We supply below-elbow prostheses to fitting clinics and have no multi-grip arm in our range. We want a design for a left arm with a powered hand, controlled by the wearer's own muscle signals.

1. Volume is 200 arms a year, with a works cost under €6,000. The maker is a small precision machine shop. It has no one to laminate by hand and little money for moulds.
2. Only what touches the limb may be made for the individual. The reference limb is an adult's: 45 x 55 mm near its end and 68 mm across the elbow's condyles, about 95 mm further back.
3. The hand must make a fist, three-finger pinch, side pinch, hook and pointing hand. It closes fully within 1.2 s and pinches with at least 15 N at a fingertip.
4. It holds a 5 kg tool in a power grip and carries a 30 kg bag in hooked fingers. A still thumb or fingertip withstands a 50 N push. A grip must hold if power fails.
5. A finger knocked toward the palm must give way and return.
6. With the other hand alone and no tools, the wearer can set the hand's rotation and take the hand off.
7. The hand is at most 215 mm from wrist joint to middle fingertip and 95 mm across the knuckles. The wrist, at most 70 mm thick, passes a shirt cuff. The complete arm weighs at most 1.25 kg.
8. One charge lasts an 8-hour working day with 250 grips. It charges from an ordinary 5 V USB-C charger.
9. It works from 0 to 40 °C and in splashing rain. No cables show, and the forearm is glossy, skin-toned and free of seams.
10. A clinic can change a finger with hand tools.

# The design

I start with the loads. The 5 kg tool weighs 49 N. The bag pulls 300 N, or 100 N on each of three hooked fingers. The worst case for a finger is the 50 N push on its tip when it is nearly open.

**Six motors in one hand**

One motor behind a differential makes a good fist, but it cannot point, pinch and hook on command. A motor in every joint is too many to pay for or carry. I take one drive for each finger and two for the thumb. A seventh, for the wrist, goes to the cost aim: the other hand can turn it.

A suitable 12 mm gearmotor with encoder is 40 mm long. The first finger segment has only 35 mm between its pivots, so the motors lie in the palm. Four identical knuckle modules, 18 mm wide, sit 20 mm apart and fan out slightly. The palm is then 84 mm wide.

A steel strut crosses from the back of each knuckle block to the palm side of the fingertip. As the knuckle turns through 90°, the strut bends the middle joint from 15° to 97°. This saves four motors, but it also lengthens the lever of a push on the tip, to about 135 mm on an open finger for a push 35 mm beyond the middle joint, where the pad begins to round off. The knuckle must therefore stand 50 N x 0.135 m = 6.75 N m.

**Grips that hold without current**

Bevel gears to the knuckle would be efficient but would run backwards under load. Five motors holding a grip at 0.45 A each would empty a 1.2 Ah pack in about half an hour. A worm sector like the thumb's holds by itself, but its housing would reach 22 mm behind the knuckle axis. A lead screw with a crank needs 18 mm, so the fingers get screws.

At its current limit the motor gives 4.8 mN m. Through 16:1 at 81 % that is 62 mN m, and an M4 x 0.7 screw at 31 % efficiency turns it into 173 N. On a 9 mm crank this gives 1.55 N m at mid stroke, or roughly 20 N at the pad in a pinch. At the motor's nominal 19,000 rpm the nut travels 12.8 mm at 13.9 mm/s, so the finger closes in 0.92 s.

Backwards, 6.75 N m on an effective crank of 6.4 mm puts 1.05 kN on the screw. No small gearhead takes that. The screw's collar bears on a 12 mm thrust ball bearing rated at 1,590 N static. The bearing rests on the motor's threaded nose, which passes the force into the block.

The crank pin sits in a slot, held at one end by a torsion spring. A knock folds the finger by up to 24°, and the spring brings it back.

Knuckle blocks and first segments are milled from 7075. The fingertips have curved skins and small loads, so they are printed in PA12 and their holes reamed. Links and struts are laser-cut stainless with reamed eyes.

**A thumb with two axes**

The thumb swings round an axis along the hand and flexes across it. A finger's screw drive measures 76 mm from axis to motor end, and the heel of the hand is only about 70 mm wide. A worm turns on the spot, so both thumb axes have one. The swing motor lies across the heel and the flexion motor lies inside the thumb.

With a 64:1 gearhead at 73 % and a 25:1 worm at 32 %, each axis gives 1.8 N m at the limit and turns at 71°/s. A 50 N push on the pad, with the tip's strut counted in, comes to about 6 N m with the thumb spread. That is 600 N on the wheel's 10 mm pitch radius. The wheels are phosphor bronze, hollowed round the worm so that the teeth bear along lines. The worms are hardened and polished.

A soft EPDM boot closes the gap between thumb and palm.

**A wrist that turns while locked**

A bayonet locks by turning, which is the movement the wearer needs for setting the hand. I use a sliding latch ring in a groove that runs right round the hand's plug, so the hand turns while it is locked. Eight ball plungers in twelve flutes hold it in 30° steps. A button under the forearm centres the ring, and the hand comes free after 31 mm. A four-pole coaxial connector carries supply and muscle signals and turns without end.

The joint lies inside the forearm, which keeps the hand short. Leaning on the palm with 300 N puts 300 x 108 / 17 = 1.9 kN on the front bush. Over 35.7 x 6.1 mm that is 9 MPa, which acetal stands. The bushes are pressed in with 0.18 mm of interference. Cooling by 20 K costs about 0.07 mm of it, so 0.11 mm is left at 0 °C when they are new. Acetal relaxes under a lasting squeeze, so how much remains after years has to be worked out before release.

**Forearm and socket**

A hand-laid forearm needs labour that the shop does not have, and a printed one needs sanding before it can shine. I mould one stock shell in ASA and paint it in a glossy skin tone. It widens toward the elbow, so the cavity is one polished cup without a seam and the core draws out at the elbow. One slide forms the seat for the control panel.

The inner socket is the only individual piece. It is printed in PA12 from the scan. Two spring wings close behind the condyles, and a one-way valve adds suction.

**Power and leads**

The controller takes 75 mA, or 0.6 Ah in 8 hours. Two movements of 0.92 s at 2.7 A, 250 times a day, take another 0.35 Ah. That leaves 0.25 Ah of a 1.2 Ah pack, or about 0.6 s at 6 A for the squeeze that ends each grip.

Every motor has its own plugged lead to the controller under the back cover. Only the flexion motor's lead crosses moving joints, in a loop under the boot. The electrode leads and the air tube are looped too, so that the socket can be drawn out.

**Assembly and service**

Finger modules are built on the bench and slid into the milled chassis from the front. The palm cover, thumb, wrist plug, controller, boot and back cover follow. The forearm takes its valve and battery first, then socket, panel and wrist housing.

To change a finger, the clinic takes off the back cover, unplugs the motor, peels off the palm pad and undoes two screws through the holes beneath.

**Check against the brief**

The model below lacks six things that I call for here: the wrist's lock against turning, the shoulder harness, the isolating converter, a 6 A cap on the motors' total current, a reserve of charge for a worn pack and relief for the boot's fold. They must be in, and the thumb's earlier start worked out, before its release.

1. Cost: not costed. Quotes are needed before release, also for the moulds of shell, boot, pads, flap and electrode holders, as there is little money for them. The unpowered wrist, the common finger module and the single stock forearm serve it.
2. Fit: only the socket is individual, so that part is met. So are the reference limb's sizes: inside, the socket measures 45 x 55 mm near its end and 68 mm between the wings 95 mm further back. Comfort and seal are to be tested.
3. Grips: the drives allow all five. At nominal speed the fingers close in 0.92 s, but a fist in which the thumb's 60° follow them takes about 1.8 s, so full closing is missed. The thumb needs 0.85 s, so it must start within 0.35 s of the fingers, and sooner on a low battery, which slows them all; whether they then clear each other has to be worked out. The pinch, estimated at 20 N, is to be tested.
4. Loads:
   - The 5 kg tool is missed unless its centre stays near the arm's axis. Four pads at 20 N, gripping on two sides with a friction of 0.5, hold 80 N against 49 N, which is to be tested. But the wrist's detents hold about 2.2 N m, so the tool turns the hand once its centre lies 45 mm to the side of the arm's axis. The wrist needs a positive lock against turning that the other hand can free and that then stays open; its torque has to be worked out from the tools, and it may cost length.
   - The 30 kg bag is missed with the arm hanging. The finger screws see about 520 N each, within their bearings' rating. But the wings hold only some 48 N, and suction would have to carry about 260 N over 35 cm², or 75 kPa. That is too much to count on. Sweat can loosen the wings too, so a stock shoulder harness on the forearm shell must take the whole 310 N of bag and arm; its anchors have to be worked out, and it costs some comfort.
   - The 50 N push is to be tested, above all on the bronze wheels and the nylon thumb.
   - Holding without power is to be tested on the greased worms and screws. They lock only while friction stays above about 0.05.
5. Knocks: the fingers give way by 24°. Their return against weight and friction is to be tested. The thumb has no such give.
6. Wrist: rotation is met with the detents alone, as 2.2 N m across the 84 mm palm takes a couple of only 26 N. Freeing the added lock and turning with the same hand is to be tested. Pressing the button and pulling with the same hand is to be tested.
7. Size: met without the wrist's lock, at 193 mm, 84 mm and 60 mm over the release button, against 215, 95 and 70 mm. The lock may add at most 22 mm to the length and 10 mm to the thickness. Mass is to be tested; I estimate 1.0 to 1.1 kg without the wrist's lock, the harness and the isolating converter.
8. Charge: the working day is to be tested. Controller and movements take 0.95 of 1.2 Ah, and the squeezes come on top. A pack worn to 80 % gives only 0.96 Ah, so it must be larger or the controller must draw less. The USB-C inlet takes an ordinary charger, but safe charging is missed: the inlet is not isolated from the electrodes, so the arm must be taken off to charge. Someone will forget that, so an isolating converter rated for patient protection must go between inlet and charger; its room in the panel has to be worked out.
9. Weather: splashes and temperature are to be tested. At full swing and spread the boot's fold is squeezed under the thumb's heel, so the heel must be cut back or the controller must keep the thumb out of that corner. Hidden cables and the glossy, skin-toned, seamless forearm are met: all leads run inside, and the shell is one painted moulding.
10. Finger change: met.

One more point stays open. Six motors at their limit would draw 8 A through a 6 A connector and a slow 5 A fuse. That would last less than a second, but it overloads the connector, so the controller must be made to cap the sum at 6 A. The drives lock, so some squeeze after the others, and a full grip takes a little longer.

design.py (build123d, millimetres) builds the pieces and their assembly, and ends with product, the parts list, where each made piece names the folder of its shop programs. Its other words: bodies: what moves as one, the first standing still; joins: how the copies of a body hold; joints: a tree, each at 0 in the pose drawn; stops: copies that meet at the end of a range; loops: pins that close a linkage; couples: gears, screws, belts and cables; followers: pushed along until they touch; springs: their two ends; order: each copy with the way it comes from, and how far; show: about six seconds of the product at work; stands: false if it is held, hung or bolted down; mounted: what a wall, door or bench holds; slings: cloth or cord fast to two bodies; carries: the load of its use; yearly: how many are made in a year; spec: the ratings, loads, sizes and flows of such a product; drives: what moves each axis; tools: tool points with their payload; harnesses: wires and cables with their ends, holds and runs, cut to length. Part 1 of 4:

FILE: design.py
"""Left below-elbow myoelectric prosthesis: socket, forearm, passive wrist and a hand with six drives.

Arm frame: origin at the hand's base, y toward the fingers, x out of the palm, z toward the thumb side.
Outlines are lists of corners (u, v) or (u, v, radius); turned profiles are (radius, z).
Rows of a sculpted body are (y, z0, z1, x0, x1, fullness of the +x and of the -x half, x of the widest line).
"""
import functools
import math
from bisect import bisect
from itertools import accumulate

from build123d import *


AXIS_HEIGHT = 46
BENDS = {"index": 42, "middle": 90, "ring": 90, "little": 90}
SWING, SPREAD = 39, 18
KNUCKLE_RANGE, SWING_RANGE, SPREAD_RANGE = (0, 90), (15, 100), (-5, 55)

# Standard parts
PIVOT_D, DOWEL_D, PIN_D, EYE_D, LINK_EYE_D = 3, 3.01, 2, 2.03, 3.03
METAL_PRESS, NYLON_PRESS = 0.02, 0.03  # undersize of the seats that grip: N7 and P7 in metal
BUSH_D, BUSH_L, BUSH_PLAY, BUSH_PRESS = 4.5, 3, 0.04, 0.03
THRUST_BORE, THRUST_D, THRUST_L, THRUST_RACE = 6, 12, 4.5, 1.4  # thrust ball bearing F6-12M
SET_SCREW_D, SET_SCREW_L = 3, 3
KNURL_L, KNURL_RISE = 2.5, 0.025
M2_CLEAR, M25_CLEAR, M3_CLEAR, M2_SINK, M25_SINK, M3_SINK = 2.4, 2.7, 3.4, 4.5, 5.62, 6.75

# Gearmotors, from the gearhead's face: gearhead 16, motor 20 and encoder 4 long
MOTOR_D, MOTOR_L, ENCODER_D, ENCODER_L = 12, 40, 10, 4
NOSE_D, NOSE_L, NOSE_SHOULDER, FINE_PITCH, NOSE_RECESS, RECESS_D = 13, 4, (14, 1.5), 0.5, 2, 5  # a finger's motor screws in up to its shoulder
MOTOR_FLAT, MOTOR_GRIP = 5.6, 6.5  # a thumb's motor slides in up to its face; a set screw on the flat holds it and clocks its leads
TANG_D, TANG_W, TANG_L, TANG_SLOT, TANG_FLOOR, TANG_END = 3, 1.45, 0.3, 1.5, 0.5, -1.7

# Finger: origin on the knuckle axis, x toward the palm, y along the open finger
KNUCKLE_X = 7.5
KNUCKLES = {"index": (107.5, 30, 3.75), "middle": (110, 10, 1.25), "ring": (109, -10, -1.25), "little": (106, -30, -3.75)}  # y, z, fan angle
MIDDLE_PIVOT = (-5.5, 34.5)
STRUT_ROOT, STRUT_END, STRUT_L = (-14.3, 5.5), (10, 6.5), 38.4  # on the block, on the tip, between the eyes
STRUT_PATH, STRUT_W, STRUT_T, STRUT_EYE = [(0, 0), (7.3, 7.1, 5), (30, -1, 10), (STRUT_L, 0)], 4, 2, 2.6
CRANK_R, CRANK_OPEN, CRANK_BOSS, CRANK_SLOT, CRANK_YIELD, CRANK_PIN_L = 9, -130, 3.1, 3.2, 24, 14
CRANK_HEEL = 7  # the boss runs on this many degrees behind the slot
LUG_SIDE = [(4.5, 9), (4.5, -1.3, 4.5), (-0.3, -9.6), (-8.9, -8.1), (-11.7, -3.6, 3), (-5.5, 3.8, 8), (-5.5, 10.7, 2.6), (-11, 10.7), (-5, 14)]
LINK_ROOM, LINK_SLOT = (-175, 3.3), 1.5  # the links' slots are sawn in from this heading, down to this far from the axis
SCREW_X, LEAD = -8.3, 0.7  # M4 lead screw
LINK_L, LINK_T, LINK_Z, LINK_W, LINK_EYE = 18, 1.2, 3.6, 3.4, 2.8
NUT_D, NUT_W, TRUNNION_D, TRUNNION_W = 8, 7.1, 2.98, 9.6
BLOCK_W, BLOCK_ROUND, BLOCK_SEAT, BLOCK_REAR, BLOCK_ROOF = 18, 1.5, -1, -40, -15.8
BLOCK_HEAD = [(-17.3, -17), (-18, 10.5, 8), (-4.5, 10.5, 4), (8, 4.5, 6), (7, -7.5)]
BLOCK_TAIL = [(BLOCK_SEAT, -15.5, 3.5), (BLOCK_SEAT, BLOCK_REAR), (BLOCK_ROOF, BLOCK_REAR), (BLOCK_ROOF, -20, 3.5)]
CHANNEL_FLOOR, CHANNEL_W, CHANNEL_END, FORK_W, FORK_END, POCKET_R = -12.4, 9.8, -28.6, 14.3, -12.7, 1.6  # floor and walls guide the nut and keep it from turning
SCREW_COLLAR, SCREW_PLAY, WASHER_T, SHOULDER_D = (9.6, 1), 0.1, 1, 7.8  # the collar runs between the thrust bearing and a bronze washer
THRUST_Y = BLOCK_REAR + NOSE_L + THRUST_L + SCREW_COLLAR[1] + SCREW_PLAY + WASHER_T  # the washer's shoulder in the block
BUFFER_D, BUFFER_BORE, BUFFER_T = 7.4, 4.3, 1.5  # the opening nut homes on this standing rubber ring
STRUT_SLOT, STRUT_SLOT_END, STRUT_PIN_DEPTH = 2.6, 0.5, 14
BLOCK_SCREWS, BLOCK_THREAD, ROOF_SCREW_Y = [(-23, -7), (-27.5, 7)], 5.8, -25
ROOF_BOSS = 2.4  # under the back screw's head, so its tip stays 0.8 short of the nut's floor
GREASE_HOLE = (-9, -12)
SPRING_WIRE, SPRING_R, SPRING_TURNS, SPRING_PITCH, SPRING_LEG, SPRING_PRELOAD = 0.9, 2.9, 4, 0.95, 9, 45
SPRING_OUT, SPRING_ROOM = 30, 5  # heading of the leg on the segment
SPRING_LEDGE = (SPRING_OUT + 90, -SPRING_R - SPRING_WIRE / 2)  # the floor of the spring's room, on which that leg lies
PIN_HEAD_D, PIN_HEAD_H, PIN_HEAD_SUNK = 5, 0.9, 0.6
FIRST_W, FIRST_ROUND, LUG_W, TONGUE_W = 17, 3, 13.9, 10
FIRST_SIDE = [(-14, 12), (-11.2, 40.5, 5.4), (-0.3, 40.5, 5.4), (4, 20, 30), (5, 7.4), (-5, 10.7, 3), (-11, 10.7)]  # the heel stops the open finger on the block
FIRST_SLOT, FIRST_SLOT_END, FIRST_SLOT_FLOOR = 3.1, 24, 2.5  # the strut's slot, from the back
FIRST_FORK = [(17, -10.4), (29.3, -15)]  # where each step begins, and its floor
TIP_ROWS = [(2, -8, 8, -6.5, 5.5, 3, 3, -1), (12, -8, 8, -8.5, 6, 2.8, 2.6, -1), (20, -7.5, 7.5, -8, 6.5, 2.5, 2.4, -0.5), (28, -7.5, 7.5, -5.5, 7, 2.4, 2.4, 0.5), (42, -6.5, 6.5, -4, 6, 2.3, 2.3, 1)]
TIP_END = 7
TIP_ROOT = [(-12, 0), (-12, 6.5), (-1.5, 6.5), (8, 13), (12, 13), (12, 0)]
PAD_SIDE, PAD_T = [(12, 14), (-3.5, 15, 5), (-1, 46), (12, 46)], 1.6

# Worm pairs
MODULE, WHEEL_TEETH, WHEEL_W, WORM_PITCH_D, WORM_L, BACKLASH = 0.8, 25, 6, 9.6, 12, 0.07
SECTOR_TEETH, WHEEL_HUB, WHEEL_HOME = 9, 3.2, 42.5  # each wheel is cut down to a sector; at the home stop its middle stands so far past the worm
WHEEL_D, THROAT_R = 22, WORM_PITCH_D / 2 - MODULE  # the rim, hollowed round the worm
TOOTH_GAIN = 0.15  # the bronze teeth are this much thicker than half a pitch, the hardened thread thinner
WORM_LEAD = math.pi * MODULE
WORM_ANGLE = math.degrees(math.atan(MODULE / WORM_PITCH_D))
WORM_OFFSET = (WORM_PITCH_D + MODULE * WHEEL_TEETH) / 2
WORM_ROOM, WORM_PLAY, JOURNAL_D, JOURNAL_PLAY = 6.5, 0.1, 4, 0.03  # from the worm's middle to the two bronze faces that take its thrust
WORM_BUSH, WORM_FLANGE = (6, 3), (8, 1)  # diameter and length
CAP_D, CAP_L, CAP_FLANGE, CAP_HOLES = 12, 3, (13, 0.8), (1.5, 2.3, 4)  # holes for a pin spanner: diameter, depth, radius
CAP_CHAMFER = 0.5  # on the flange, round which the boot folds under the thumb's heel
WORM_NOSE, WORM_BOSS, STOP_EDGE = 10, 7.2, 4  # the motor's face; the housing's radius; from the wheel's axis to the wall that is the home stop
WORM_HOUSING = (WORM_ROOM + CAP_L, WORM_NOSE + MOTOR_GRIP)
WHEEL_STEPS, WHEEL_ROOM = [(10.3, -9.2, 8.4), (7.6, -11.6, 0)], 6.8  # the wheel's notch in the housing: each step's floor and ends, from the wheel's axis
CRADLE_FLOOR, SET_SCREW_AT = 8.9, 4
DRIVE_PIN_D, DRIVE_PIN_R = 2.5, 5.3

# Thumb: the bracket's origin is on the swing axis, the thumb's on the flexion axis; x points away from the palm
SWING_AT = (19, 23.5, 17.5)
THUMB_OFFSET, THUMB_PIVOT = 8, (8.5, 62)
BRACKET_W, BRACKET_L, BRACKET_SLOT, BRACKET_WEB = 11.5, 14, 6.2, (3.4, 4.6)
THUMB_STRUT_ROOT, THUMB_STRUT_END, THUMB_STRUT_L = (8, 7.2), (8.6, -1.5), 59.1  # on the bracket, on the tip
THUMB_STRUT_PATH = [(0, 0), (7.5, 2.6, 8), (47.5, 7.3, 8), (THUMB_STRUT_L, 0)]
BRACKET_EAR, BRACKET_HEEL, BRACKET_STOP = (5.7, 2.3), 11, 7.5  # the strut's ear: x and radius; the flexion stop reaches this far along its wall
CARRIER_W, CARRIER_GAP, CARRIER_BACK, CARRIER_REACH = 17.8, 11.8, WORM_OFFSET + WORM_BOSS, 30  # it sleeves the motor, half way up the segment
CARRIER_SIDE = [(-4.2, -4.2, 4), (7.6, -4.2, 3.5), (7.6, -WORM_HOUSING[0]), (CARRIER_BACK, -WORM_HOUSING[0]), (CARRIER_BACK, CARRIER_REACH), (7.6, CARRIER_REACH),
                (7.6, 19, 4), (STOP_EDGE, 14.5), (STOP_EDGE, 9, 6), (-4.2, 2.5, 4.2)]
CARRIER_END = [(-5, -CARRIER_W / 2), (CARRIER_BACK, -CARRIER_W / 2, 6), (CARRIER_BACK, CARRIER_W / 2, 6), (-5, CARRIER_W / 2)]
HEEL_FLATS, HEEL_FLAT_R, HEEL_FLAT_L = (-130, 130), 6.8, 3.5  # round the worm's cap; they leave room for the boot on the palm cover's rim
HEEL_FACET_AT, HEEL_FACET_WAY = (14, -9, -8), (3, 5, 3)  # on the segment's heel; it faces the palm when the thumb is swung in and spread
CARRIER_SCREWS, CARRIER_THREAD, LEAD_CLIP, LEAD_D = [(11, 26), (12.5, -3)], 2.5, (5, 32, 7.4), 2.6
THUMB_ROWS = [(-14.5, -12, 12, -0.5, 25, 3, 3.5, 10.5), (14, -13, 13, -1.5, 25, 2.8, 3.5, 10.5), (34, -12.5, 12.5, -2.5, 24, 2.6, 3, 10.5), (53, -12, 12, -1, 23.3, 2.6, 3, 10.5), (70, -12, 12, -0.5, 22.5, 2.6, 3, 10.5)]
THUMB_DOME, BOOT_T, BOOT_PLAY, BOOT_END, HEM_W, HEM_T, HEM_LAND = 7, 1, 0.2, 56, 4, 0.4, 44  # the boot grips the segment beyond the land's edge, and is loose below it
HEM_BEAD, BEAD_H = (45.5, 47.5), 0.7  # inside the hem; it snaps into a groove of the segment
THUMB_SIDE = [(28, -16), (16, -16), (8.5, -3), (4.5, 11), (4.5, 18, 25), (2, 30), (0.7, 34), (1.5, 54), (6.5, 54), (14.8, 48.8, 3), (20.5, 54.5), (28, 54.5)]
THUMB_TIP_ROWS = [(-13, -9.5, 9.5, -7, 12, 2.4, 3, 2), (4, -11.5, 11.5, -7, 13, 2.6, 3, 2.5), (16, -11, 11, -7, 12.5, 2.5, 2.6, 2.5), (33, -8.5, 8.5, -4.5, 10, 2.3, 2.3, 3)]
THUMB_TIP_END, THUMB_TONGUE_W, THUMB_TONGUE_R, THUMB_HOOD_R, NECK_ROUND = 10, 13, 4.5, 11.7, 1
THUMB_TIP_HALF, THUMB_TIP_PIN_L = 12, 18
THUMB_TIP_SIDE = [(-8, 40), (-8, -5.5, 7), (8.8, -9), (13.5, -2.7, 12), (13.5, 40)]
THUMB_TIP_ROOM = [(-13, -13), (-13, 1.5), (-4.6, 1.5), (1.3, 11.7, 4.9), (10.2, -13)]
THUMB_PAD_SIDE = [(-12, 12), (0.5, 12, 5), (1.5, 21, 3), (16, 21), (16, 44), (-12, 44)]

# Palm
PALM_ROWS = [(0, -25, 25, -25, 25, 2, 2, 0), (7, -26, 25.5, -25, 25, 2, 2, 0), (19, -35.5, 32.5, -23.2, 27, 2.7, 2.2, 0), (42, -39, 36, -19.5, 29, 3, 2.4, 0.5),
             (56, -40.5, 39, -18, 21.5, 4, 3, 1), (69, -41.5, 41, -17, 14.5, 6, 3.8, 1.5), (81, -42, 41.5, -15.2, 14, 6, 5, 1.5), (91, -42, 41.5, -13, 14, 6, 5.5, 1.5), (101, -39, 38.5, -10, 14, 6, 5, 1.5)]
COVER_T, PALM_END, SEAM_GAP = 1.6, 3, 0.2
SEAM = [(1.5, -1), (1.5, 6), (4, 14), (4, 37), (7, 89), (7, 110)]
CREASE, CREASE_W, CREASE_DEPTH, VENT, VENT_D = [(0.8, 20), (-0.4, 60, 300), (-3, 95)], 0.7, 0.3, (-21, 14, 32), 1.5  # the line along the back cover's flanks; its breather by angle, y and radius
# The boot's sections fan out from the hem toward the palm, in the thumb's frame: the end in the web, the end on the back or heel,
# z0, z1, the fullness of both halves, and the widest line's share of the way
BOOT_ROWS = [((-1, BOOT_END), (23.2, BOOT_END), -12, 12, 3, 2.6, 0.48), ((-1.7, HEM_LAND), (23.7, HEM_LAND), -12.2, 12.2, 3, 2.6, 0.48), ((-1.9, 40), (24.4, 32), -12.6, 12.8, 2.9, 2.7, 0.48),
             ((-2.1, 36), (25.3, 16), -13.2, 13.3, 2.8, 2.8, 0.48), ((-2.4, 32), (25.6, 0), -13.3, 13.8, 2.7, 3, 0.48), ((-3, 28), (25.6, -14), -13, 14.3, 2.6, 3.4, 0.48),
             ((-4.5, 24.5), (17, -15), -13.5, 15.3, 2.5, 3.6, 0.5)]
BOOT_OPENING = [(-14.5, -16.5, 14), (19, -23, 28), (40, -3, 16), (40, 19.8, 13), (8, 19.4, 60), (-14.5, 15.6, 12)]  # in the bracket's y and z
BOOT_FOOT = [(-13.3, -14.8, 13), (12, -20, 18), (24, -4, 16), (25, 17, 14), (7, 17.8, 40), (-13.3, 14.2, 11)]  # where the boot turns into the palm
BOOT_LIP, BOOT_HOOK = (2.5, 0.9), 1.8  # its lip over the cover's rim: width and edge; the one under it
BOOT_HOLLOW, BOOT_POINTS = 17, 48  # the web curves down from the rim on this radius
PALM_PAD, PALM_PAD_X, PALM_PAD_T, RIB_PITCH = [(70, -38.8, 3), (95, -38.8, 3), (97, 38.2, 3), (70, 38.2, 3)], 13.3, 2.4, 4.5
PALM_SCREWS, COLLAR_SCREWS, COLLAR_Y = [(54, -21), (61, -8)], {140: 25.4, 215: 25.4, 275: 25}, 4.3  # the collar's by angle, with the radius of the head

# Chassis: outlines in (y, z), levels along x
PLATE_X = KNUCKLE_X + BLOCK_SEAT
CHASSIS_X = {"foot": -3, "base": 2.5, "seat": PLATE_X, "plate": 9.5, "cradle": SWING_AT[0] - CRADLE_FLOOR, "rib": SWING_AT[0] - WHEEL_STEPS[1][0], "top": SWING_AT[0] - STOP_EDGE, "ear": 22.5}
CHASSIS_PLAN = [(0, -12.5), (8, -12.5, 6), (15, -16, 6), (31, -16, 6), (37, -21, 6), (54, -26, 8), (68, -30, 8), (79, -38.7, 3), (87, -38.7, 2), (88.5, -21, 6), (90.5, -14, 4), (90.5, 20, 6), (87, 38.1, 3),
                (71, 38.1, 3), (60, SWING_AT[2] + WORM_HOUSING[0], 8), (16.3, SWING_AT[2] + WORM_HOUSING[0]), (12.3, 21), (12.3, 12.5, 3.5), (0, 12.5)]
CHASSIS_WINDOW = [(56, 13, 3), (64, 13, 3), (64, 21, 3), (56, 21, 3)]
EAR_T, EAR_W, EAR_PLAY, FOOT_L, BASE_L, RIB_END = 4, 7, 0.2, 11, SWING_AT[1] + WORM_BOSS, 66
TIE_AT, TIE_HOLE_D, TIE_SPAN = (45, 13), 4.5, 8
FOOT_THREAD, LEAD_WAY, MOTOR_ROOM, MOTOR_ROOF = 7, 4, 13, 10.7
FOOT_SCREWS = [(0, -9), (0, 9), (8, -4.5), (8, 4.5)]  # x, z
BOARD_X, BOARD_T, POST_D = -9.5, 1, 4.5
BOARD_PLAN = [(25, -21, 1), (42, -21, 1), (42, -31, 1), (56, -31, 1), (56, -21, 1), (75, -21, 2), (75, 9, 1), (54, 9, 1), (54, 21, 1), (25, 21, 1)]
BOARD_POSTS = [(39, -17), (39, 17), (50.5, 17.5), (58.3, -17.8)]

# Wrist, along the arm's axis
RING_D, RING_T, NECK_D, NECK_END = 50, 2, 40, -7.5
SPIGOT_D, SPIGOT_BORE, SPIGOT_H, PLUG_FLOOR, PLUG_BORE, PLUG_END, PLUG_NOSE = 46.4, 40.4, 7, 4, 25, -39, (1.2, 2)  # the nose's cone pushes the latch aside
HOUSING_D, HOUSING_FRONT, HOUSING_END, HOUSING_BORE, HOUSING_SEAT_D, HOUSING_ROOM = 52, -8, -42, 35, 42, 42.6
FRONT_BUSH, REAR_BUSH, WRIST_PLAY, ACETAL_PRESS = (36, -15, NECK_END), (30, -31, -25.5), 0.26, 0.18  # bore, rear and front face; pressing in takes 0.18 of the play
SEAL_Y, SEAL_GROOVE_D, SEAL_CORD, SLIDE_FIT = -17.6, 32.6, 1.5, 0.02
RELEASE_ANGLE, RELEASE_TRAVEL, CATCH_BORE, CATCH_T, CATCH_PLAY = 160, 1.8, 31, 5, 0.1  # the latch ring stands off centre by its travel
CATCH_Y = REAR_BUSH[1] - CATCH_T / 2
CATCH_GROOVE_D, CATCH_GROOVE = CATCH_BORE - 2 * (RELEASE_TRAVEL + CATCH_PLAY), (CATCH_Y - CATCH_T / 2 - 2 * CATCH_PLAY, REAR_BUSH[1] + 3 * CATCH_PLAY)
KEEPER = (32, HOUSING_END, CATCH_GROOVE[0])  # bore, rear and front face
RELEASE_D, RELEASE_L, RELEASE_STEM_D, RELEASE_SEAL = 12, 9, 5, (3.8, 1.1, 3.3, 0.7)  # the O-ring's groove: diameter, width and level; its cord
LATCH_SPRING, SPRING_POCKET, SPRING_PLUG = (0.45, 3.1, 7, 8.8), (3.4, 2), (4, 3, 25.9)  # wire, outside, coils, free length; diameter, depth; thread, length, radius of its top
SPRING_SEAT_R = HOUSING_ROOM / 2 - 2 * RELEASE_TRAVEL - SPRING_POCKET[1]
SPRING_FITTED = SPRING_PLUG[2] - SPRING_PLUG[1] - SPRING_SEAT_R
COLLAR_BORE, COLLAR_END, HOUSING_SEAL_Y, STATIC_CORD, STATIC_GAP, STATIC_GROOVE = 52.1, -41, -12.5, 2, 1.6, 2.7
DETENT_Y, DETENTS, BALL_D, FLUTE_END, TRACK_D, TRACK_END, TRACK_RAMP = -22.2, 12, 2.5, -20.4, 33, -19.6, (0.7, 1.8)
PLUNGERS, PLUNGER_R, BALL_SUNK, RING_PINS, RING_PIN_D, RING_PIN_L = (0, 30, 60, 150, 180, 210, 240, 330), 16.88, 0.45, (90, 270), 1.5, 4  # the pins lie under two flutes
RING_PIN_R = PLUNGER_R + BALL_SUNK - BALL_D / 2 - 0.05
HOUSING_SCREWS, WRIST_BOARD_SCREWS, WRIST_BOARD_R = (120, 195, 285), (0, 110, 235), 23.3
HOUSING_THREAD, WRIST_BOARD_THREAD = 5.3, 4.5
WRIST_BOARD_D, WRIST_BOARD_T = 51.5, 1.6
COAX_D, COAX_TIP, COAX_MOUTH, COAX_BODY_D, COAX_THREAD, COAX_FLANGE, COAX_SCREW_R = 6, -8, -20, 12, (8, 1), (24, 2.6), 9

# Forearm: profiles in (radius, y); angles from z toward x
SHELL_LINE, SHELL_T, SHELL_EDGE = [(29.5, -8), (29.8, -25), (30.6, -48), (33, -80), (34.5, -115), (35.8, -150), (37.3, -185), (42, -222), (45, -255), (46, -285)], 2.5, 3
RECESS_DRAFT, BACKING, BACKING_T = 3, (7, 8, 15), 1.2  # under the panel's land: half widths of its thin middle, and of the two ribs that the hooks catch
SHELL_TRIM = [(-254, 55), (-254, 26, 14), (-266, 10, 14), (-266, -55), (-310, -55), (-310, 55)]  # y, z: cut away in the crook of the elbow
# The socket's rows have x toward the ulna and z toward the flexors. An adult's left limb: oval over the ends of radius and ulna, so that it can't turn,
# keeled along the ulna, full over the muscles and pressed in under the biceps' tendon. The wings spring over the condyles, 68 across, and close to 56 behind them
SOCKET_ROWS = [(-301, -34, 35, -37, 38, 2, 2, 0), (-287, -30, 31, -35, 37, 2, 2, 0), (-268, -40, 40, -34, 38.5, 1.9, 2.3, 0), (-247, -38, 38, -31, 37, 1.8, 2.3, -2),
               (-220, -35.5, 36.5, -33, 36.5, 1.7, 2.2, -1), (-158, -25, 25, -29, 31, 2, 2.2, 0)]
SOCKET_T, SOCKET_DOME, SOCKET_END = 2.5, 22, SOCKET_ROWS[-1][0]
WING_FLAT = [(-230, 30.5, 3.6), (-280, 34.4, 2.2)]  # y, half width inside, wall: each wing bends as a flat, tapered leaf
SOCKET_TRIM = [(-255, 55), (-255, 15, 8), (-297, 11, 8), (-297, -9, 8), (-255, -11, 8), (-255, -26, 5), (-271, -30, 6), (-271, -55), (-310, -55), (-310, 55)]  # y, z: wings and the elbow's cup
SOCKET_SCREWS, SOCKET_SCREW_Y, SPIGOT_L = (45, 135, 225, 315), -237, 7
SOCKET_SEAL_Y, SOCKET_SEAL_BORE, BRIM_ROUND = -250, 84.3, 0.9
SPIGOT_R, BARB_R, AIR_WAY = 1.5, 1.8, 1.4  # for a hose 4 x 2.5
ELECTRODE, ELECTRODE_Y, ELECTRODE_FLAT, HOLDER_T, HOLDER_LIP, HOLDER_SQUEEZE = (18, 27, 10), -218, 30.5, 1.2, 0.8, 0.2
ELECTRODE_TILT, ELECTRODE_PEG, HOLDER_FLANGE, ELECTRODE_PAD = 7, (2, 2.5), 2, (10, 16, 3)  # pegs on the holder's flange bear the suction; a foam pad on the shell presses toward the skin
BATTERY, BATTERY_AT, POCKET_T, FOAM_T = (34, 53, 12.5), (0, -102, -12.5), 1.5, 1.5
LATCH_W, LATCH_L, LATCH_BARB = 14, 18, 0.8
BATTERY_PAD, PULL_TAB = (8, 40, FOAM_T + 0.5), (12, 22, 0.3)
VALVE_Y, VALVE_ANGLE, VALVE_TILT, VALVE_D, VALVE_H, DISC_Y, DISC_D, DISC_T = -103, 35, 25, 18, 5, -100, 41, 0.9
VALVE_THREAD, VALVE_PITCH, VALVE_L, VALVE_RING_L, SEAT_D, SEAT_HOLE_D = 14, 1, 11, 7.5, 21.7, 22
PANEL_Y, PANEL_ANGLE, PANEL, PANEL_R, PANEL_LAND = -140, 4, (22, 51, 5), 6, 2.3
PANEL_HOLE, PANEL_BOARD, PANEL_BOARD_Z, PANEL_ROOF, GASKET_T = (18, 47), (17.4, 46.4), -4.5, 1.4, 1
PANEL_ROOM, PANEL_FIELD, PRY_NOTCH, GASKET_SQUEEZE = (19, 47), (16, 46, 0.3), (5, 0.7, 1.5), 0.5
PANEL_FACE = PANEL[2] - PANEL_FIELD[2]
PANEL_HOOKS, HOOK_W, HOOK_T, HOOK_BARB = (-14, 10), 7, 1, 0.6  # they snap under the shell, against the gasket
PANEL_POSTS = [(-5, 8.8), (5, -20)]
FLAP_Y, FLAP, LAMPS_Y, LAMP_PITCH, LAMP_D, BUTTON_Y, BUTTON_D, BUTTON_RING_D, BUTTON_PROUD = 15.5, (14.8, 7.6, 1.8), 8.5, 5, 2, -13.5, 4, 7, 1
USB_MOUTH, FLAP_SQUEEZE, FLAP_BARB = (12.6, 6.7, 2.5), 0.1, 0.3  # takes the 12.35 x 6.5 body of a USB-C plug
FLAP_X, FLAP_ROUND = -0.5, 1.4
TETHER_X, TETHER_D, TETHER_WEB, TETHER_PULL, TETHER_BARB = -7.1, 1.2, 0.6, 4.5, 0.45  # the pulled flap hangs on a tail under its own end, and swings aside
BUTTON_PLAY, SWITCH_TRAVEL, BUTTON_SEAL = 0.3, 0.25, (2.8, 1.1, -1.35, 0.8)  # the O-ring's groove: diameter, width and level; its cord
TACT_SWITCH_W = 6  # body, both ways
TACT_SWITCH_H = 4.3  # height of the button's top over the board
TACT_SWITCH_HB = 3.5  # height of the body over the board
TACT_SWITCH_BUTTON = 3.5  # button diameter
TACT_SWITCH_RIM = 4.3  # height of the button's round part; below H if a square head for a cap stands on it
TACT_SWITCH_SQ = 0.0  # side of the square head, 0 if none
TACT_SWITCH_PX = 8  # terminals apart along x, middle of hole or pad
TACT_SWITCH_PY = 4.5  # terminals apart along y
TACT_SWITCH_LEG = 0.7  # terminal width
TACT_SWITCH_PIN = 0  # terminal length below the board's top, 0 for surface mount
TACT_SWITCH_SPAN = 9  # width over the terminals


# ---------------------------------------------------------------- frames and linkages

BASE, TOP = (Align.CENTER, Align.CENTER, Align.MIN), (Align.CENTER, Align.CENTER, Align.MAX)
X, Y, Z = Vector(1, 0, 0), Vector(0, 1, 0), Vector(0, 0, 1)


def heading(angle, length=1.0):
    """A vector at that angle from y toward x."""
    return Vector(math.sin(math.radians(angle)), math.cos(math.radians(angle))) * length


def point(frame, *at):
    return (frame * Pos(*at)).position


def way(frame, *along):
    return point(frame, *along) - frame.position


def aimed(at, along, across=None):
    """The frame at a point with its z along a direction."""
    return Plane(origin=at, x_dir=across, z_dir=along).location


def spanning(a, b):
    """The frame at a whose x points to b, in the xy plane."""
    return Pos(a) * Rot(0, 0, math.degrees(math.atan2(b.Y - a.Y, b.X - a.X)))


def radial(angle, y, r):
    """The frame on the arm at that angle from z toward x: z points outward, y along the arm."""
    return Rot(0, angle, 0) * Pos(0, y, r)


def coupled(pivot, end, root, length):
    """The frame of a tip on its pivot, turned until a strut of that length reaches from root to its end."""
    arm, back = Vector(*end), root - pivot
    corner = math.acos((arm.length**2 + back.length**2 - length**2) / (2 * arm.length * back.length))
    return Pos(pivot) * Rot(0, 0, math.degrees(math.atan2(back.Y, back.X) + corner - math.atan2(arm.Y, arm.X)))


def nut_y(bend):
    crank = heading(CRANK_OPEN + bend, CRANK_R)
    return crank.Y - math.sqrt(LINK_L**2 - (crank.X - SCREW_X) ** 2)


def meshed(worm, wheel):
    """The worm's frame, spun until its groove takes the wheel's nearest tooth."""
    seen, step = point(wheel.inverse(), worm.position), 360 / WHEEL_TEETH
    nearest = round(math.degrees(math.atan2(seen.Y, seen.X)) / step) * step
    tooth = point(worm.inverse() * wheel * Rot(0, 0, nearest), MODULE * WHEEL_TEETH / 2, 0, 0)
    return worm * Rot(0, 0, math.degrees(math.atan2(tooth.Y, tooth.X)) - 360 * tooth.Z / WORM_LEAD)


def shell_r(y):
    (r0, y0), (r1, y1) = next(pair for pair in zip(SHELL_LINE, SHELL_LINE[1:]) if pair[1][1] <= y)
    return r0 + (r1 - r0) * (y - y0) / (y1 - y0)


def shell_slope(y):
    return math.degrees(math.atan((shell_r(y - 20) - shell_r(y + 20)) / 40))


class Finger:
    """The frames of one finger's links, in the arm's frame."""

    def __init__(self, name):
        y, z, fan = KNUCKLES[name]
        self.name, self.bend = name, BENDS[name]
        first, root, nut = Rot(0, 0, -self.bend), Vector(*STRUT_ROOT), Vector(SCREW_X, nut_y(self.bend))
        tip = coupled(point(first, *MIDDLE_PIVOT), STRUT_END, root, STRUT_L)
        self.block = Pos(KNUCKLE_X, y, z) * Rot(fan, 0, 0)
        self.first, self.tip, self.nut = self.block * first, self.block * tip, self.block * Pos(nut)
        self.strut = self.block * spanning(root, point(tip, *STRUT_END))
        self.link = self.block * spanning(nut, point(first, CRANK))
        self.screw = self.block * aimed((SCREW_X, BLOCK_REAR + NOSE_L, 0), Y, X)


CRANK = heading(CRANK_OPEN, CRANK_R)
SPRING_IN = CRANK_OPEN + 180 - math.degrees(math.asin((SPRING_R + (SPRING_WIRE + PIVOT_D) / 2) / CRANK_R))  # heading of the leg on the crank pin
FINGERS = [Finger(name) for name in KNUCKLES]
ALONG_ARM = aimed((0, 0, 0), Y, Z)  # turned pieces of the wrist; their angles count from z toward x

BRACKET = Pos(SWING_AT) * Rot(0, SWING - 90, 0)
THUMB_ON_BRACKET = Pos(THUMB_OFFSET, 0) * Rot(0, 0, -SPREAD)
TIP_ON_BRACKET = coupled(point(THUMB_ON_BRACKET, *THUMB_PIVOT), THUMB_STRUT_END, Vector(*THUMB_STRUT_ROOT), THUMB_STRUT_L)
THUMB, THUMB_TIP = BRACKET * THUMB_ON_BRACKET, BRACKET * TIP_ON_BRACKET
THUMB_STRUT = BRACKET * spanning(Vector(*THUMB_STRUT_ROOT), point(TIP_ON_BRACKET, *THUMB_STRUT_END))
SWING_HOME, SPREAD_HOME = Rot(0, 90 - SWING_RANGE[0], 0), Pos(THUMB_OFFSET, 0) * Rot(0, 0, -SPREAD_RANGE[1])  # palm and thumb at their stops, seen from the bracket
WHEELS_ON_BRACKET = [SWING_HOME * Rot(0, -WHEEL_HOME, 0) * aimed((0, 0, 0), Y, -X), SPREAD_HOME * Rot(0, 0, WHEEL_HOME)]
WHEELS = [BRACKET * wheel for wheel in WHEELS_ON_BRACKET]
SWING_WORM = aimed(Vector(SWING_AT) - X * WORM_OFFSET, Z, X)
FLEX_WORM = aimed((WORM_OFFSET, 0, 0), -Y, Z)
WORM_SEATS = [SWING_WORM, THUMB * FLEX_WORM]
WORMS = [meshed(seat, wheel) for seat, wheel in zip(WORM_SEATS, WHEELS)]

LAND = radial(PANEL_ANGLE, PANEL_Y, shell_r(PANEL_Y) - PANEL_LAND) * Rot(-shell_slope(PANEL_Y), 0, 0)
PANEL_AT = LAND * Pos(0, 0, GASKET_T)
LAMPS = [(0, LAMPS_Y - k * LAMP_PITCH) for k in range(4)]
DISC = radial(VALVE_ANGLE, DISC_Y, shell_r(DISC_Y))
VALVE = radial(VALVE_ANGLE, VALVE_Y, shell_r(VALVE_Y)) * Rot(-VALVE_TILT, 0, 0)
ELECTRODES = [radial(angle, ELECTRODE_Y, ELECTRODE_FLAT) * Rot(-ELECTRODE_TILT, 0, 0) for angle in (90, 270)]  # over the flexors and the extensors
CONTROLLER = aimed((BOARD_X, 0, 0), -X, Z)
WRIST_BOARD = ALONG_ARM * Pos(0, 0, HOUSING_END) * Rot(180, 0, 0)
WRIST_BOARD_HOLES = [point(Rot(0, 0, -angle), WRIST_BOARD_R, 0, 0) for angle in WRIST_BOARD_SCREWS]
COAX_HOLES = [Vector(0, side * COAX_SCREW_R) for side in (1, -1)]
LATCH = ALONG_ARM * Rot(0, 0, RELEASE_ANGLE) * Pos(RELEASE_TRAVEL, 0, CATCH_Y)
RELEASE, SPRING_SEAT = radial(RELEASE_ANGLE, CATCH_Y, HOUSING_ROOM / 2), radial(RELEASE_ANGLE + 180, CATCH_Y, SPRING_SEAT_R)
ROOF_SCREWS = [f.block * aimed((BLOCK_ROOF - ROOF_BOSS, ROOF_SCREW_Y, 0), -X) for f in FINGERS]
PALM_SEATS = [aimed((CHASSIS_X["plate"] + 5, y, z), X) for y, z in PALM_SCREWS]
COLLAR_SEATS = [radial(angle, COLLAR_Y, r) for angle, r in COLLAR_SCREWS.items()]


# ---------------------------------------------------------------- sketches and features

def path(corners, closed=True):
    """A wire through the corners, each rounded by its radius."""
    spots, edges, ends = [Vector(*c[:2]) for c in corners], [], []
    for k, corner in enumerate(corners):
        here = spots[k]
        if len(corner) < 3:
            ends.append((here, here))
            continue
        a, b = (spots[k - 1] - here).normalized(), (spots[(k + 1) % len(spots)] - here).normalized()
        half = math.acos(a.dot(b)) / 2
        ends.append((here + a * (corner[2] / math.tan(half)), here + b * (corner[2] / math.tan(half))))
        edges.append(Edge.make_three_point_arc(ends[-1][0], here + (a + b).normalized() * (corner[2] / math.sin(half) - corner[2]), ends[-1][1]))
    edges += [Edge.make_line(p[1], q[0]) for p, q in zip(ends, ends[1:] + ends[:closed]) if (p[1] - q[0]).length > 1e-6]
    return Wire.combine(edges)[0]


def outline(corners):
    face = Face(path(corners))
    return face if face.normal_at().Z > 0 else -face


def rect(u0, u1, v0, v1, *radius):
    return [(u0, v0, *radius), (u1, v0, *radius), (u1, v1, *radius), (u0, v1, *radius)]


def across(corners, width, mode=Mode.ADD, plane=Plane.XY):
    """Extrudes an outline to both sides of its plane."""
    extrude(plane * outline(corners), amount=width / 2, both=True, mode=mode)


def between(corners, x0, x1, mode=Mode.ADD):
    """Extrudes an outline in (y, z) from one level of x to another."""
    extrude(Plane.YZ.offset(x0) * outline(corners), amount=x1 - x0, mode=mode)


def turned(profile, mode=Mode.ADD, at=Location()):
    """Revolves a profile about the frame's z."""
    revolve(at * (Plane.XZ * outline(profile)), Axis(at.position, way(at, Z)), mode=mode)


def bore(at, d, depth, sink=0.0):
    """A hole that goes down from the frame's origin, countersunk to that diameter."""
    mouth = [(sink / 2, 1.5), (sink / 2, 0), (d / 2, (d - sink) / 2)] if sink else [(d / 2, 0)]
    turned([(0, mouth[0][1]), *mouth, (d / 2, -depth), (0, -depth)], Mode.SUBTRACT, at)


def tapped(at, d, pitch, depth):
    """A blind tapped hole, drilled three pitches deeper."""
    bore(at, d, depth)
    bore(at, d - pitch, depth + 3 * pitch)


def pin_holes(d, *spots):
    with Locations(*spots):
        Cylinder(d / 2, 60, mode=Mode.SUBTRACT)


def set_screw(worm, r):
    """The frame over a thumb motor's flat at that radius, with z outward."""
    return worm * aimed((r, 0, -WORM_NOSE - SET_SCREW_AT), X)


def worm_room(half):
    """The plan of the room for worm and bracket, across and along the worm. It runs out sideways at the stop wall, which stays flat."""
    side = [(half + POCKET_R, -WORM_ROOM, POCKET_R), (half + POCKET_R, 2 * POCKET_R - WORM_ROOM, POCKET_R), (half, 2 * POCKET_R - WORM_ROOM), (half, WORM_ROOM, POCKET_R)]
    return side + [(-u, *rest) for u, *rest in reversed(side)]


def wheel_notches():
    return [(rect(-WHEEL_ROOM / 2, WHEEL_ROOM / 2, *ends, POCKET_R), floor) for floor, *ends in WHEEL_STEPS]


def worm_seats(worm):
    """The bores of a worm drive: bush, worm and cap go in from the front, the motor from the rear, each up to a shoulder."""
    front, rear = worm * Pos(0, 0, WORM_HOUSING[0]), worm * Pos(0, 0, -WORM_HOUSING[1]) * Rot(180, 0, 0)
    bore(front, CAP_D, CAP_L + 2 * FINE_PITCH)
    bore(front, CAP_D - FINE_PITCH, CAP_L + 2 * WORM_ROOM + WORM_FLANGE[1])
    bore(rear, MOTOR_D, MOTOR_GRIP)
    bore(rear, WORM_BUSH[0], WORM_HOUSING[1])
    bore(set_screw(worm, MOTOR_D), SET_SCREW_D, MOTOR_D)


def section(y, z0, z1, x0, x1, above, below, mid):
    """The outline of a sculpted body at one row; a fullness of 2 is an ellipse, 6 is nearly square."""
    z, half, edges = (z0 + z1) / 2, (z1 - z0) / 2, []
    for high, power in ((x1 - mid, above), (x0 - mid, below)):
        turns = [k * math.pi / 200 for k in range(201)]
        fine = [(mid + high * round(math.sin(t), 9) ** (2 / power), y, z + half * math.copysign(abs(math.cos(t)) ** (2 / power), math.cos(t))) for t in turns]
        run = [0, *accumulate(math.dist(a, b) for a, b in zip(fine, fine[1:]))]
        spots = [(bisect(run, s := run[-1] * k / 14) - 1, s) for k in range(1, 14)]
        inner = [Vector(fine[i]) + (Vector(fine[i + 1]) - Vector(fine[i])) * ((s - run[i]) / (run[i + 1] - run[i])) for i, s in spots]
        ways = [X * math.copysign(run[-1] / 14, side * high) for side in (1, -1)]
        edges.append(Edge.make_spline([Vector(fine[0]), *inner, Vector(fine[-1])], ways, parameters=list(range(15)), scale=False))
    return Wire(edges)


def rounded(row, depth, dome):
    """Rows that close an end over that depth, as a dome or flat with a round edge."""
    y, z0, z1, x0, x1, above, below, mid = row
    z, out = (z0 + z1) / 2, []
    for f in (0.12, 0.2, 0.3, 0.4, 0.5, 0.6, 0.7, 0.8, 0.87, 0.93, 0.97, 0.99, 1):
        share, edge = (f, 0) if dome else (1, abs(depth) * (1 - f))
        out.append((y + depth * (1 - math.sqrt(1 - f * f)), z + (z0 - z) * share + edge, z + (z1 - z) * share - edge, mid + (x0 - mid) * share + edge, mid + (x1 - mid) * share - edge, above, below, mid))
    return out


def even(rows, count=26):
    """Rows at even steps, on curves that pass through the given ones and never overshoot them."""
    steps = [math.hypot(b[0] - a[0], max(abs(v - u) for u, v in zip(a[1:5], b[1:5]))) for a, b in zip(rows, rows[1:])]
    rates = [[(v - u) / h for u, v in zip(a, b)] for a, b, h in zip(rows, rows[1:], steps)]
    slopes = [rates[0], *([2 * p * q / (p + q) if p * q > 0 else 0 for p, q in zip(a, b)] for a, b in zip(rates, rates[1:])), rates[-1]]
    out = []
    for i in range(count):
        s, k = i * sum(steps) / (count - 1), 0
        while k < len(steps) - 1 and s > steps[k]:
            s, k = s - steps[k], k + 1
        t, h = s / steps[k], steps[k]
        out.append([(1 + 2 * t) * (1 - t) ** 2 * a + t * (1 - t) ** 2 * h * p + t * t * (3 - 2 * t) * b + t * t * (t - 1) * h * q for a, b, p, q in zip(rows[k], rows[k + 1], slopes[k], slopes[k + 1])])
    return out


def sculpted(rows, wall=0.0, start=0.0, end=0.0, dome=True):
    """A smooth solid along y, closed over the depths start and end. With a wall: the room inside, which runs past an open end."""
    near = [(rows[max(k - 1, 0)], rows[min(k + 1, len(rows) - 1)]) for k in range(len(rows))]
    rows = [(r[0], *(r[i] + wall * math.hypot(1, (b[i] - a[i]) / (b[0] - a[0])) * (1 if i % 2 else -1) for i in range(1, 5)), *r[5:]) for r, (a, b) in zip(rows, near)]
    for side, depth in ((1, start), (-1, end)):
        first, *rest = rows[::side]
        first = (first[0] + side * (wall if depth else -bool(wall)), *first[1:])
        rows = ((rounded(first, side * max(depth - wall, 1), dome) if depth else [first]) + rest)[::side]
    return Solid.make_loft([section(*r) for r in even(rows)])


@functools.cache
def tip_body(wall=0.0):
    return sculpted(TIP_ROWS, wall, end=TIP_END)


@functools.cache
def thumb_body(wall=0.0):
    return sculpted(THUMB_ROWS, wall, start=THUMB_DOME, dome=False)


@functools.cache
def thumb_tip_body(wall=0.0):
    return sculpted(THUMB_TIP_ROWS, wall, end=THUMB_TIP_END)


@functools.cache
def palm_body(wall=0.0):
    return sculpted(PALM_ROWS, wall, end=PALM_END, dome=False)


@functools.cache
def forearm_body(wall=0.0):
    line = [(r - wall, y) for r, y in SHELL_LINE]
    with BuildPart() as body:
        with BuildSketch(Plane.ZY.rotated((0, 180, 0))):
            with BuildLine():
                Spline(*line)
                Polyline(line[0], (0, line[0][1]), (0, line[-1][1]), line[-1])
            make_face()
        revolve(axis=Axis.Y)
    return body.part


@functools.cache
def socket_body(wall=0.0):
    """The limb's shape with its flats for the electrodes and the wings."""
    with BuildPart() as body:
        add(Rot(0, 90, 0) * sculpted(SOCKET_ROWS, wall, end=SOCKET_DOME))
        half = ELECTRODE[1] / 2 + 3 + wall / 2
        for site in ELECTRODES:
            across([(60, -wall), (-half, -wall), (-half - 20, 20 - wall), (60, 20)], 80, Mode.SUBTRACT, Plane(site * Plane.YZ.location))
        flat = [(inside + thick * (1 - wall / SOCKET_T), y) for y, inside, thick in WING_FLAT]
        for side in (1, -1):
            across([(side * x, y) for x, y in (*flat, (50, flat[1][1]), (50, flat[0][1]))], 80, Mode.SUBTRACT)
    return body.part


def prism(corners, width, plane=Plane.XY):
    return Solid.extrude(plane.offset(-width / 2) * outline(corners), plane.z_dir * width)


# ---------------------------------------------------------------- fingers

def channel_plan():
    """The nut's channel and the fork of a knuckle block, in (y, z)."""
    side = [(CHANNEL_END, CHANNEL_W / 2, POCKET_R), (FORK_END, CHANNEL_W / 2), (FORK_END, FORK_W / 2, POCKET_R), (16, FORK_W / 2)]
    return side + [(y, -z, *r) for y, z, *r in reversed(side)]


def make_knuckle_block():
    with BuildPart() as block:
        across(BLOCK_HEAD + BLOCK_TAIL, BLOCK_W)
        crown = path(BLOCK_HEAD, closed=False)
        fillet([e for e in block.edges() if abs((e @ 0.5).Z) > BLOCK_W / 2 - 0.01 and crown.distance_to(((e @ 0.5).X, (e @ 0.5).Y, 0)) < 0.01], BLOCK_ROUND)
        between(channel_plan(), CHANNEL_FLOOR, 10, Mode.SUBTRACT)
        between(rect(STRUT_SLOT_END, 16, -STRUT_SLOT / 2, STRUT_SLOT / 2, STRUT_SLOT / 2), -20, CHANNEL_FLOOR, Mode.SUBTRACT)
        rear = aimed((SCREW_X, BLOCK_REAR, 0), -Y)
        bore(rear, NOSE_D, NOSE_L + 1.5 * FINE_PITCH)
        bore(rear, NOSE_D - FINE_PITCH, NOSE_L + 3.4 * FINE_PITCH)
        bore(rear, THRUST_D, THRUST_Y - BLOCK_REAR)
        bore(rear, SHOULDER_D, CHANNEL_END + POCKET_R - BLOCK_REAR)
        pin_holes(PIVOT_D, (0, 0))
        bore(Pos(0, 0, BLOCK_W / 2), PIN_HEAD_D + 0.2, PIN_HEAD_SUNK)
        bore(Pos(*GREASE_HOLE, BLOCK_W / 2), PIN_D, BLOCK_W / 2)
        bore(aimed((*STRUT_ROOT, -BLOCK_W / 2), -Z), PIN_D - METAL_PRESS, STRUT_PIN_DEPTH)
        for y, z in BLOCK_SCREWS:
            tapped(aimed((BLOCK_SEAT, y, z), X), 2, 0.4, BLOCK_THREAD)
        bore(aimed((BLOCK_ROOF, ROOF_SCREW_Y, 0), -X), 2, CHANNEL_FLOOR - BLOCK_ROOF)
    return block.part


def crank_arc(start, end):
    return Edge.make_three_point_arc(*[heading(CRANK_OPEN - angle, CRANK_R) for angle in (start, end / 2, end)])


def beyond(angle, distance):
    """The outline of all that lies past a straight cut, that far from the origin along a heading."""
    return [tuple(heading(angle, distance + out) + heading(angle + 90, side))[:2] for out, side in rect(0, 20, -25, 25)]


def first_fork():
    """The fingertip's pocket and the opening at its end, each with its plan in (y, z) and its floor."""
    half = (TONGUE_W + 0.4) / 2
    return [(rect(start, 50, -half, half, 2.6), floor) for start, floor in FIRST_FORK]


def make_finger_segment():
    with BuildPart() as first:
        across(FIRST_SIDE, FIRST_W)
        fillet([e for e in first.edges() if abs((e @ 0.5).Z) > FIRST_W / 2 - 0.01 and e.bounding_box().max.Y > FIRST_SIDE[0][1] + 1], FIRST_ROUND)
        with BuildSketch() as lug:
            add(outline(LUG_SIDE))
            SlotArc(crank_arc(0, CRANK_YIELD + CRANK_HEEL), 2 * CRANK_BOSS)
        extrude(lug.sketch, amount=LUG_W / 2, both=True)
        between(rect(-20, FIRST_SLOT_END, -FIRST_SLOT / 2, FIRST_SLOT / 2, FIRST_SLOT / 2), -20, FIRST_SLOT_FLOOR, Mode.SUBTRACT)
        for plan, floor in first_fork():
            between(plan, floor, 10, Mode.SUBTRACT)
        across(beyond(*SPRING_LEDGE), SPRING_ROOM, Mode.SUBTRACT)
        for side in (1, -1):
            across(beyond(*LINK_ROOM), LINK_SLOT, Mode.SUBTRACT, Plane.XY.offset(side * (LINK_Z + LINK_T / 2)))
        pin_holes(BUSH_D, (0, 0))
        pin_holes(PIVOT_D, MIDDLE_PIVOT)
        with BuildSketch() as slot:
            SlotArc(crank_arc(0.6, CRANK_YIELD), CRANK_SLOT)  # a knock folds the finger along it, against the spring
        extrude(slot.sketch, amount=FIRST_W, both=True, mode=Mode.SUBTRACT)
    return first.part


def make_fingertip():
    x, y = STRUT_END
    with BuildPart() as tip:
        add(tip_body())
        add(prism(PAD_SIDE, 30) - tip_body(PAD_T), mode=Mode.SUBTRACT)
        across(TIP_ROOT, 30, Mode.SUBTRACT)
        across([(-5.4, -5.4, 5.35), (3, -5.4, 5.35), (x + 5.5, y + 3, 3), (-5.4, y + 3)], TONGUE_W)
        across([(-2.5, -8), (-2.5, 3), (1.5, y + 3.4), (16, y + 3.4), (16, -8)], STRUT_SLOT, Mode.SUBTRACT)
        pin_holes(BUSH_D, (0, 0))
        pin_holes(PIN_D - NYLON_PRESS, STRUT_END)
    return tip.part


def make_finger_pad():
    with BuildPart() as pad:
        add(tip_body())
        across(PAD_SIDE, 30, Mode.INTERSECT)
        add(tip_body(PAD_T), mode=Mode.SUBTRACT)
    return pad.part

def strut_outline(corners):
    with BuildSketch() as flat:
        add(Face(path(corners, closed=False).offset_2d(STRUT_W / 2)))
        with Locations(corners[0], corners[-1]):
            Circle(STRUT_EYE)
    return flat.sketch


def strut(corners):
    with BuildPart() as bar:
        extrude(strut_outline(corners), amount=STRUT_T / 2, both=True)
        pin_holes(EYE_D, corners[0], corners[-1])
    return bar.part


def make_finger_strut():
    return strut(STRUT_PATH)


def make_drive_link():
    with BuildPart() as link:
        with BuildSketch():
            Rectangle(LINK_L, LINK_W, align=(Align.MIN, Align.CENTER))
            with Locations((0, 0), (LINK_L, 0)):
                Circle(LINK_EYE)
        extrude(amount=LINK_T)
        pin_holes(LINK_EYE_D, (0, 0), (LINK_L, 0))
    return link.part


def nut_profile():
    half = [(NUT_D / 2, NUT_W / 2 - 0.3), (NUT_D / 2 - 0.3, NUT_W / 2), (TRUNNION_D / 2, NUT_W / 2), (TRUNNION_D / 2, TRUNNION_W / 2 - 0.3), (TRUNNION_D / 2 - 0.3, TRUNNION_W / 2), (0, TRUNNION_W / 2)]
    return [(r, -z) for r, z in reversed(half)] + half


def make_lead_nut():
    with BuildPart() as nut:
        turned(nut_profile())
        bore(aimed((0, NUT_D / 2, 0), Y), 4, NUT_D)
    return nut.part


def lead_screw_profile():
    """From the motor's face: slotted stub, bearing seat, collar, journal, relief, M4 thread and dog point."""
    r, seat, collar, front = (JOURNAL_D - JOURNAL_PLAY) / 2, (THRUST_BORE - JOURNAL_PLAY) / 2, SCREW_COLLAR[0] / 2, THRUST_L + SCREW_COLLAR[1]
    return [(0, TANG_END), (r - 0.3, TANG_END), (r, TANG_END + 0.3), (r, 1), (seat, 1), (seat, THRUST_L), (collar, THRUST_L), (collar, front), (r, front),
            (r, 7), (1.5, 7), (1.5, 8.5), (2, 8.5), (2, 25.6), (1.4, 26.2), (1.4, 27.8), (0, 27.8)]


def tang_slot(nose):
    with Locations((0, 0, nose + TANG_FLOOR)):
        Box(MOTOR_D, TANG_SLOT, MOTOR_D, align=TOP, mode=Mode.SUBTRACT)


def make_lead_screw():
    with BuildPart() as screw:
        turned(lead_screw_profile())
        tang_slot(0)
    return screw.part


def knuckle_pin_profile():
    r, seat, groove = PIVOT_D / 2 - 0.015, BLOCK_W / 2 - PIN_HEAD_SUNK, -BLOCK_W / 2  # groove for DIN 6799 2.3
    head, top = PIN_HEAD_D / 2, seat + PIN_HEAD_H
    return [(0, groove - 1.4), (r - 0.3, groove - 1.4), (r, groove - 1.1), (r, groove - 0.7), (1.15, groove - 0.7), (1.15, groove), (r, groove), (r, seat), (head, seat), (head, top - 0.2), (head - 0.2, top), (0, top)]


def make_knuckle_pin():
    with BuildPart() as pin:
        turned(knuckle_pin_profile())
        bore(Pos(0, 0, knuckle_pin_profile()[-1][1]), 1.5, 1.5)
    return pin.part


def spring_course():
    """The tip of the crank pin's leg, the angle that the coils wind, and the tip of the segment's leg."""
    wound = 360 * SPRING_TURNS + SPRING_OUT - SPRING_IN
    half = -Z * (SPRING_PITCH * wound / 720)
    return heading(SPRING_IN - 90, SPRING_R) - heading(SPRING_IN, SPRING_LEG) - half, wound, heading(SPRING_OUT - 90, SPRING_R) + heading(SPRING_OUT, SPRING_LEG) + half


def make_return_spring():
    start, wound, end = spring_course()
    with BuildPart() as spring:
        Cylinder(SPRING_R + SPRING_WIRE / 2, start.Z - end.Z + SPRING_WIRE)
        for tip, angle in ((start, SPRING_IN), (end, SPRING_OUT + 180)):
            with Locations(aimed(tip, heading(angle))):
                Cylinder(SPRING_WIRE / 2 - 0.005, SPRING_LEG, align=BASE)
        pin_holes(2 * SPRING_R - SPRING_WIRE, (0, 0))
    return spring.part


# ---------------------------------------------------------------- thumb

def worm_profile():
    r, collar, tip = (JOURNAL_D - JOURNAL_PLAY) / 2, WORM_PITCH_D / 2 - 1.4 * MODULE, WORM_PITCH_D / 2 + MODULE
    rear, shoulder, end = TANG_END - WORM_NOSE, WORM_ROOM - WORM_PLAY / 2, WORM_HOUSING[0] + 0.5
    return [(0, rear), (r - 0.3, rear), (r, rear + 0.3), (r, -shoulder), (collar, -shoulder), (collar, -WORM_L / 2), (tip, -WORM_L / 2), (tip, WORM_L / 2),
            (collar, WORM_L / 2), (collar, shoulder), (r, shoulder), (r, end - 0.3), (r - 0.3, end), (0, end)]


def worm_gap(r):
    """Half the width of the worm's groove at a radius."""
    return WORM_LEAD / 4 + (TOOTH_GAIN + BACKLASH) / 2 + (r - WORM_PITCH_D / 2) * math.tan(math.radians(20))


def make_worm():
    root, out = WORM_PITCH_D / 2 - 1.25 * MODULE, WORM_PITCH_D / 2 + 1.3 * MODULE
    gap = Plane.XZ * outline([(root, -worm_gap(root)), (out, -worm_gap(out)), (out, worm_gap(out)), (root, worm_gap(root))])
    turn = Solid.sweep(gap, Wire([Edge.make_helix(WORM_LEAD, WORM_LEAD, WORM_PITCH_D / 2)]), is_frenet=True)
    with BuildPart() as worm:
        turned(worm_profile(), at=Rot(0, 0, 45))
        for k in range(-3, 3):
            add(Pos(0, 0, k * WORM_LEAD) * turn, mode=Mode.SUBTRACT, clean=False)
        tang_slot(-WORM_NOSE)
    return worm.part


def make_worm_cap():
    with BuildPart() as cap:
        turned(worm_cap_profile())
        for side in (1, -1):
            bore(Pos(side * CAP_HOLES[2], 0, CAP_L + CAP_FLANGE[1]), *CAP_HOLES[:2])
    return cap.part


def worm_cap_profile():
    """From the thrust face: M12 x 0.5 thread, relief and flange."""
    r, flange, top = CAP_D / 2, CAP_FLANGE[0] / 2, CAP_L + CAP_FLANGE[1]
    return [(JOURNAL_D / 2, 0), (r - 0.3, 0), (r, 0.3), (r, CAP_L - 0.8), (r - 0.4, CAP_L - 0.8), (r - 0.4, CAP_L), (flange, CAP_L),
            (flange, top - CAP_CHAMFER), (flange - CAP_CHAMFER, top), (JOURNAL_D / 2, top)]


def wheel_gap(z):
    """A tooth gap at that height: what a hob of the worm's size sweeps as it rolls with the wheel."""
    pitch, root, flanks = MODULE * WHEEL_TEETH / 2, WORM_OFFSET - math.sqrt((WORM_PITCH_D / 2 + 1.25 * MODULE) ** 2 - z**2), ([], [])
    for side, flank in zip((1, -1), flanks):
        for x in (root + (WHEEL_D / 2 - root) * k / 5 for k in range(1, 6)):
            r = math.hypot(WORM_OFFSET - x, z)
            along = side * ((WORM_LEAD + BACKLASH) / 2 - worm_gap(r)) + MODULE / 2 * math.asin(z / r)
            touch = (pitch - x) / (side * math.tan(math.radians(20)) * (WORM_OFFSET - x) / r + MODULE / 2 * z / r**2)
            flank.append(Vector(x, touch).rotate(Axis.Z, math.degrees((along - touch) / pitch)))
    a, b = flanks
    feet = [(8 * near[0] + far[0]).normalized() * root for near, far in ((a, b), (b, a))]  # drawn in, for a round root
    return Pos(0, 0, z) * Wire([Edge.make_spline([feet[0], *a]), Edge.make_line(a[-1], b[-1]), Edge.make_spline([*b[::-1], feet[1]]), Edge.make_line(*feet[::-1])])


def make_worm_wheel():
    """A throated sector of hard-drawn bronze. Its flanks wrap the worm, and two teeth bear on lines across the face."""
    root, step = MODULE * (WHEEL_TEETH / 2 - 1.25), 360 / WHEEL_TEETH
    polar = lambda r, a: (r * math.cos(a), r * math.sin(a))
    edge = math.radians(SECTOR_TEETH * step / 2)
    flank = edge + math.acos(WHEEL_HUB / (root - 0.2))
    gap = Solid.make_loft([wheel_gap(k * (WHEEL_W + 0.2) / 6) for k in range(-3, 4)])
    with BuildPart() as wheel:
        with BuildSketch():
            with BuildLine():
                Polyline(polar(WHEEL_HUB, flank), polar(root - 0.2, edge), polar(2 * WHEEL_D, edge), polar(2 * WHEEL_D, -edge), polar(root - 0.2, -edge), polar(WHEEL_HUB, -flank))
                ThreePointArc(*[polar(WHEEL_HUB, a) for a in (flank, math.pi, -flank)])
            make_face()
            Circle(WHEEL_D / 2, mode=Mode.INTERSECT)
        extrude(amount=WHEEL_W / 2, both=True)
        Torus(WORM_OFFSET, THROAT_R, mode=Mode.SUBTRACT)
        with Locations(*[Rot(0, 0, (k - SECTOR_TEETH / 2) * step) for k in range(SECTOR_TEETH + 1)]):
            add(gap, mode=Mode.SUBTRACT)
        pin_holes(LINK_EYE_D, (0, 0))
        pin_holes(DRIVE_PIN_D, (DRIVE_PIN_R, 0))
    return wheel.part
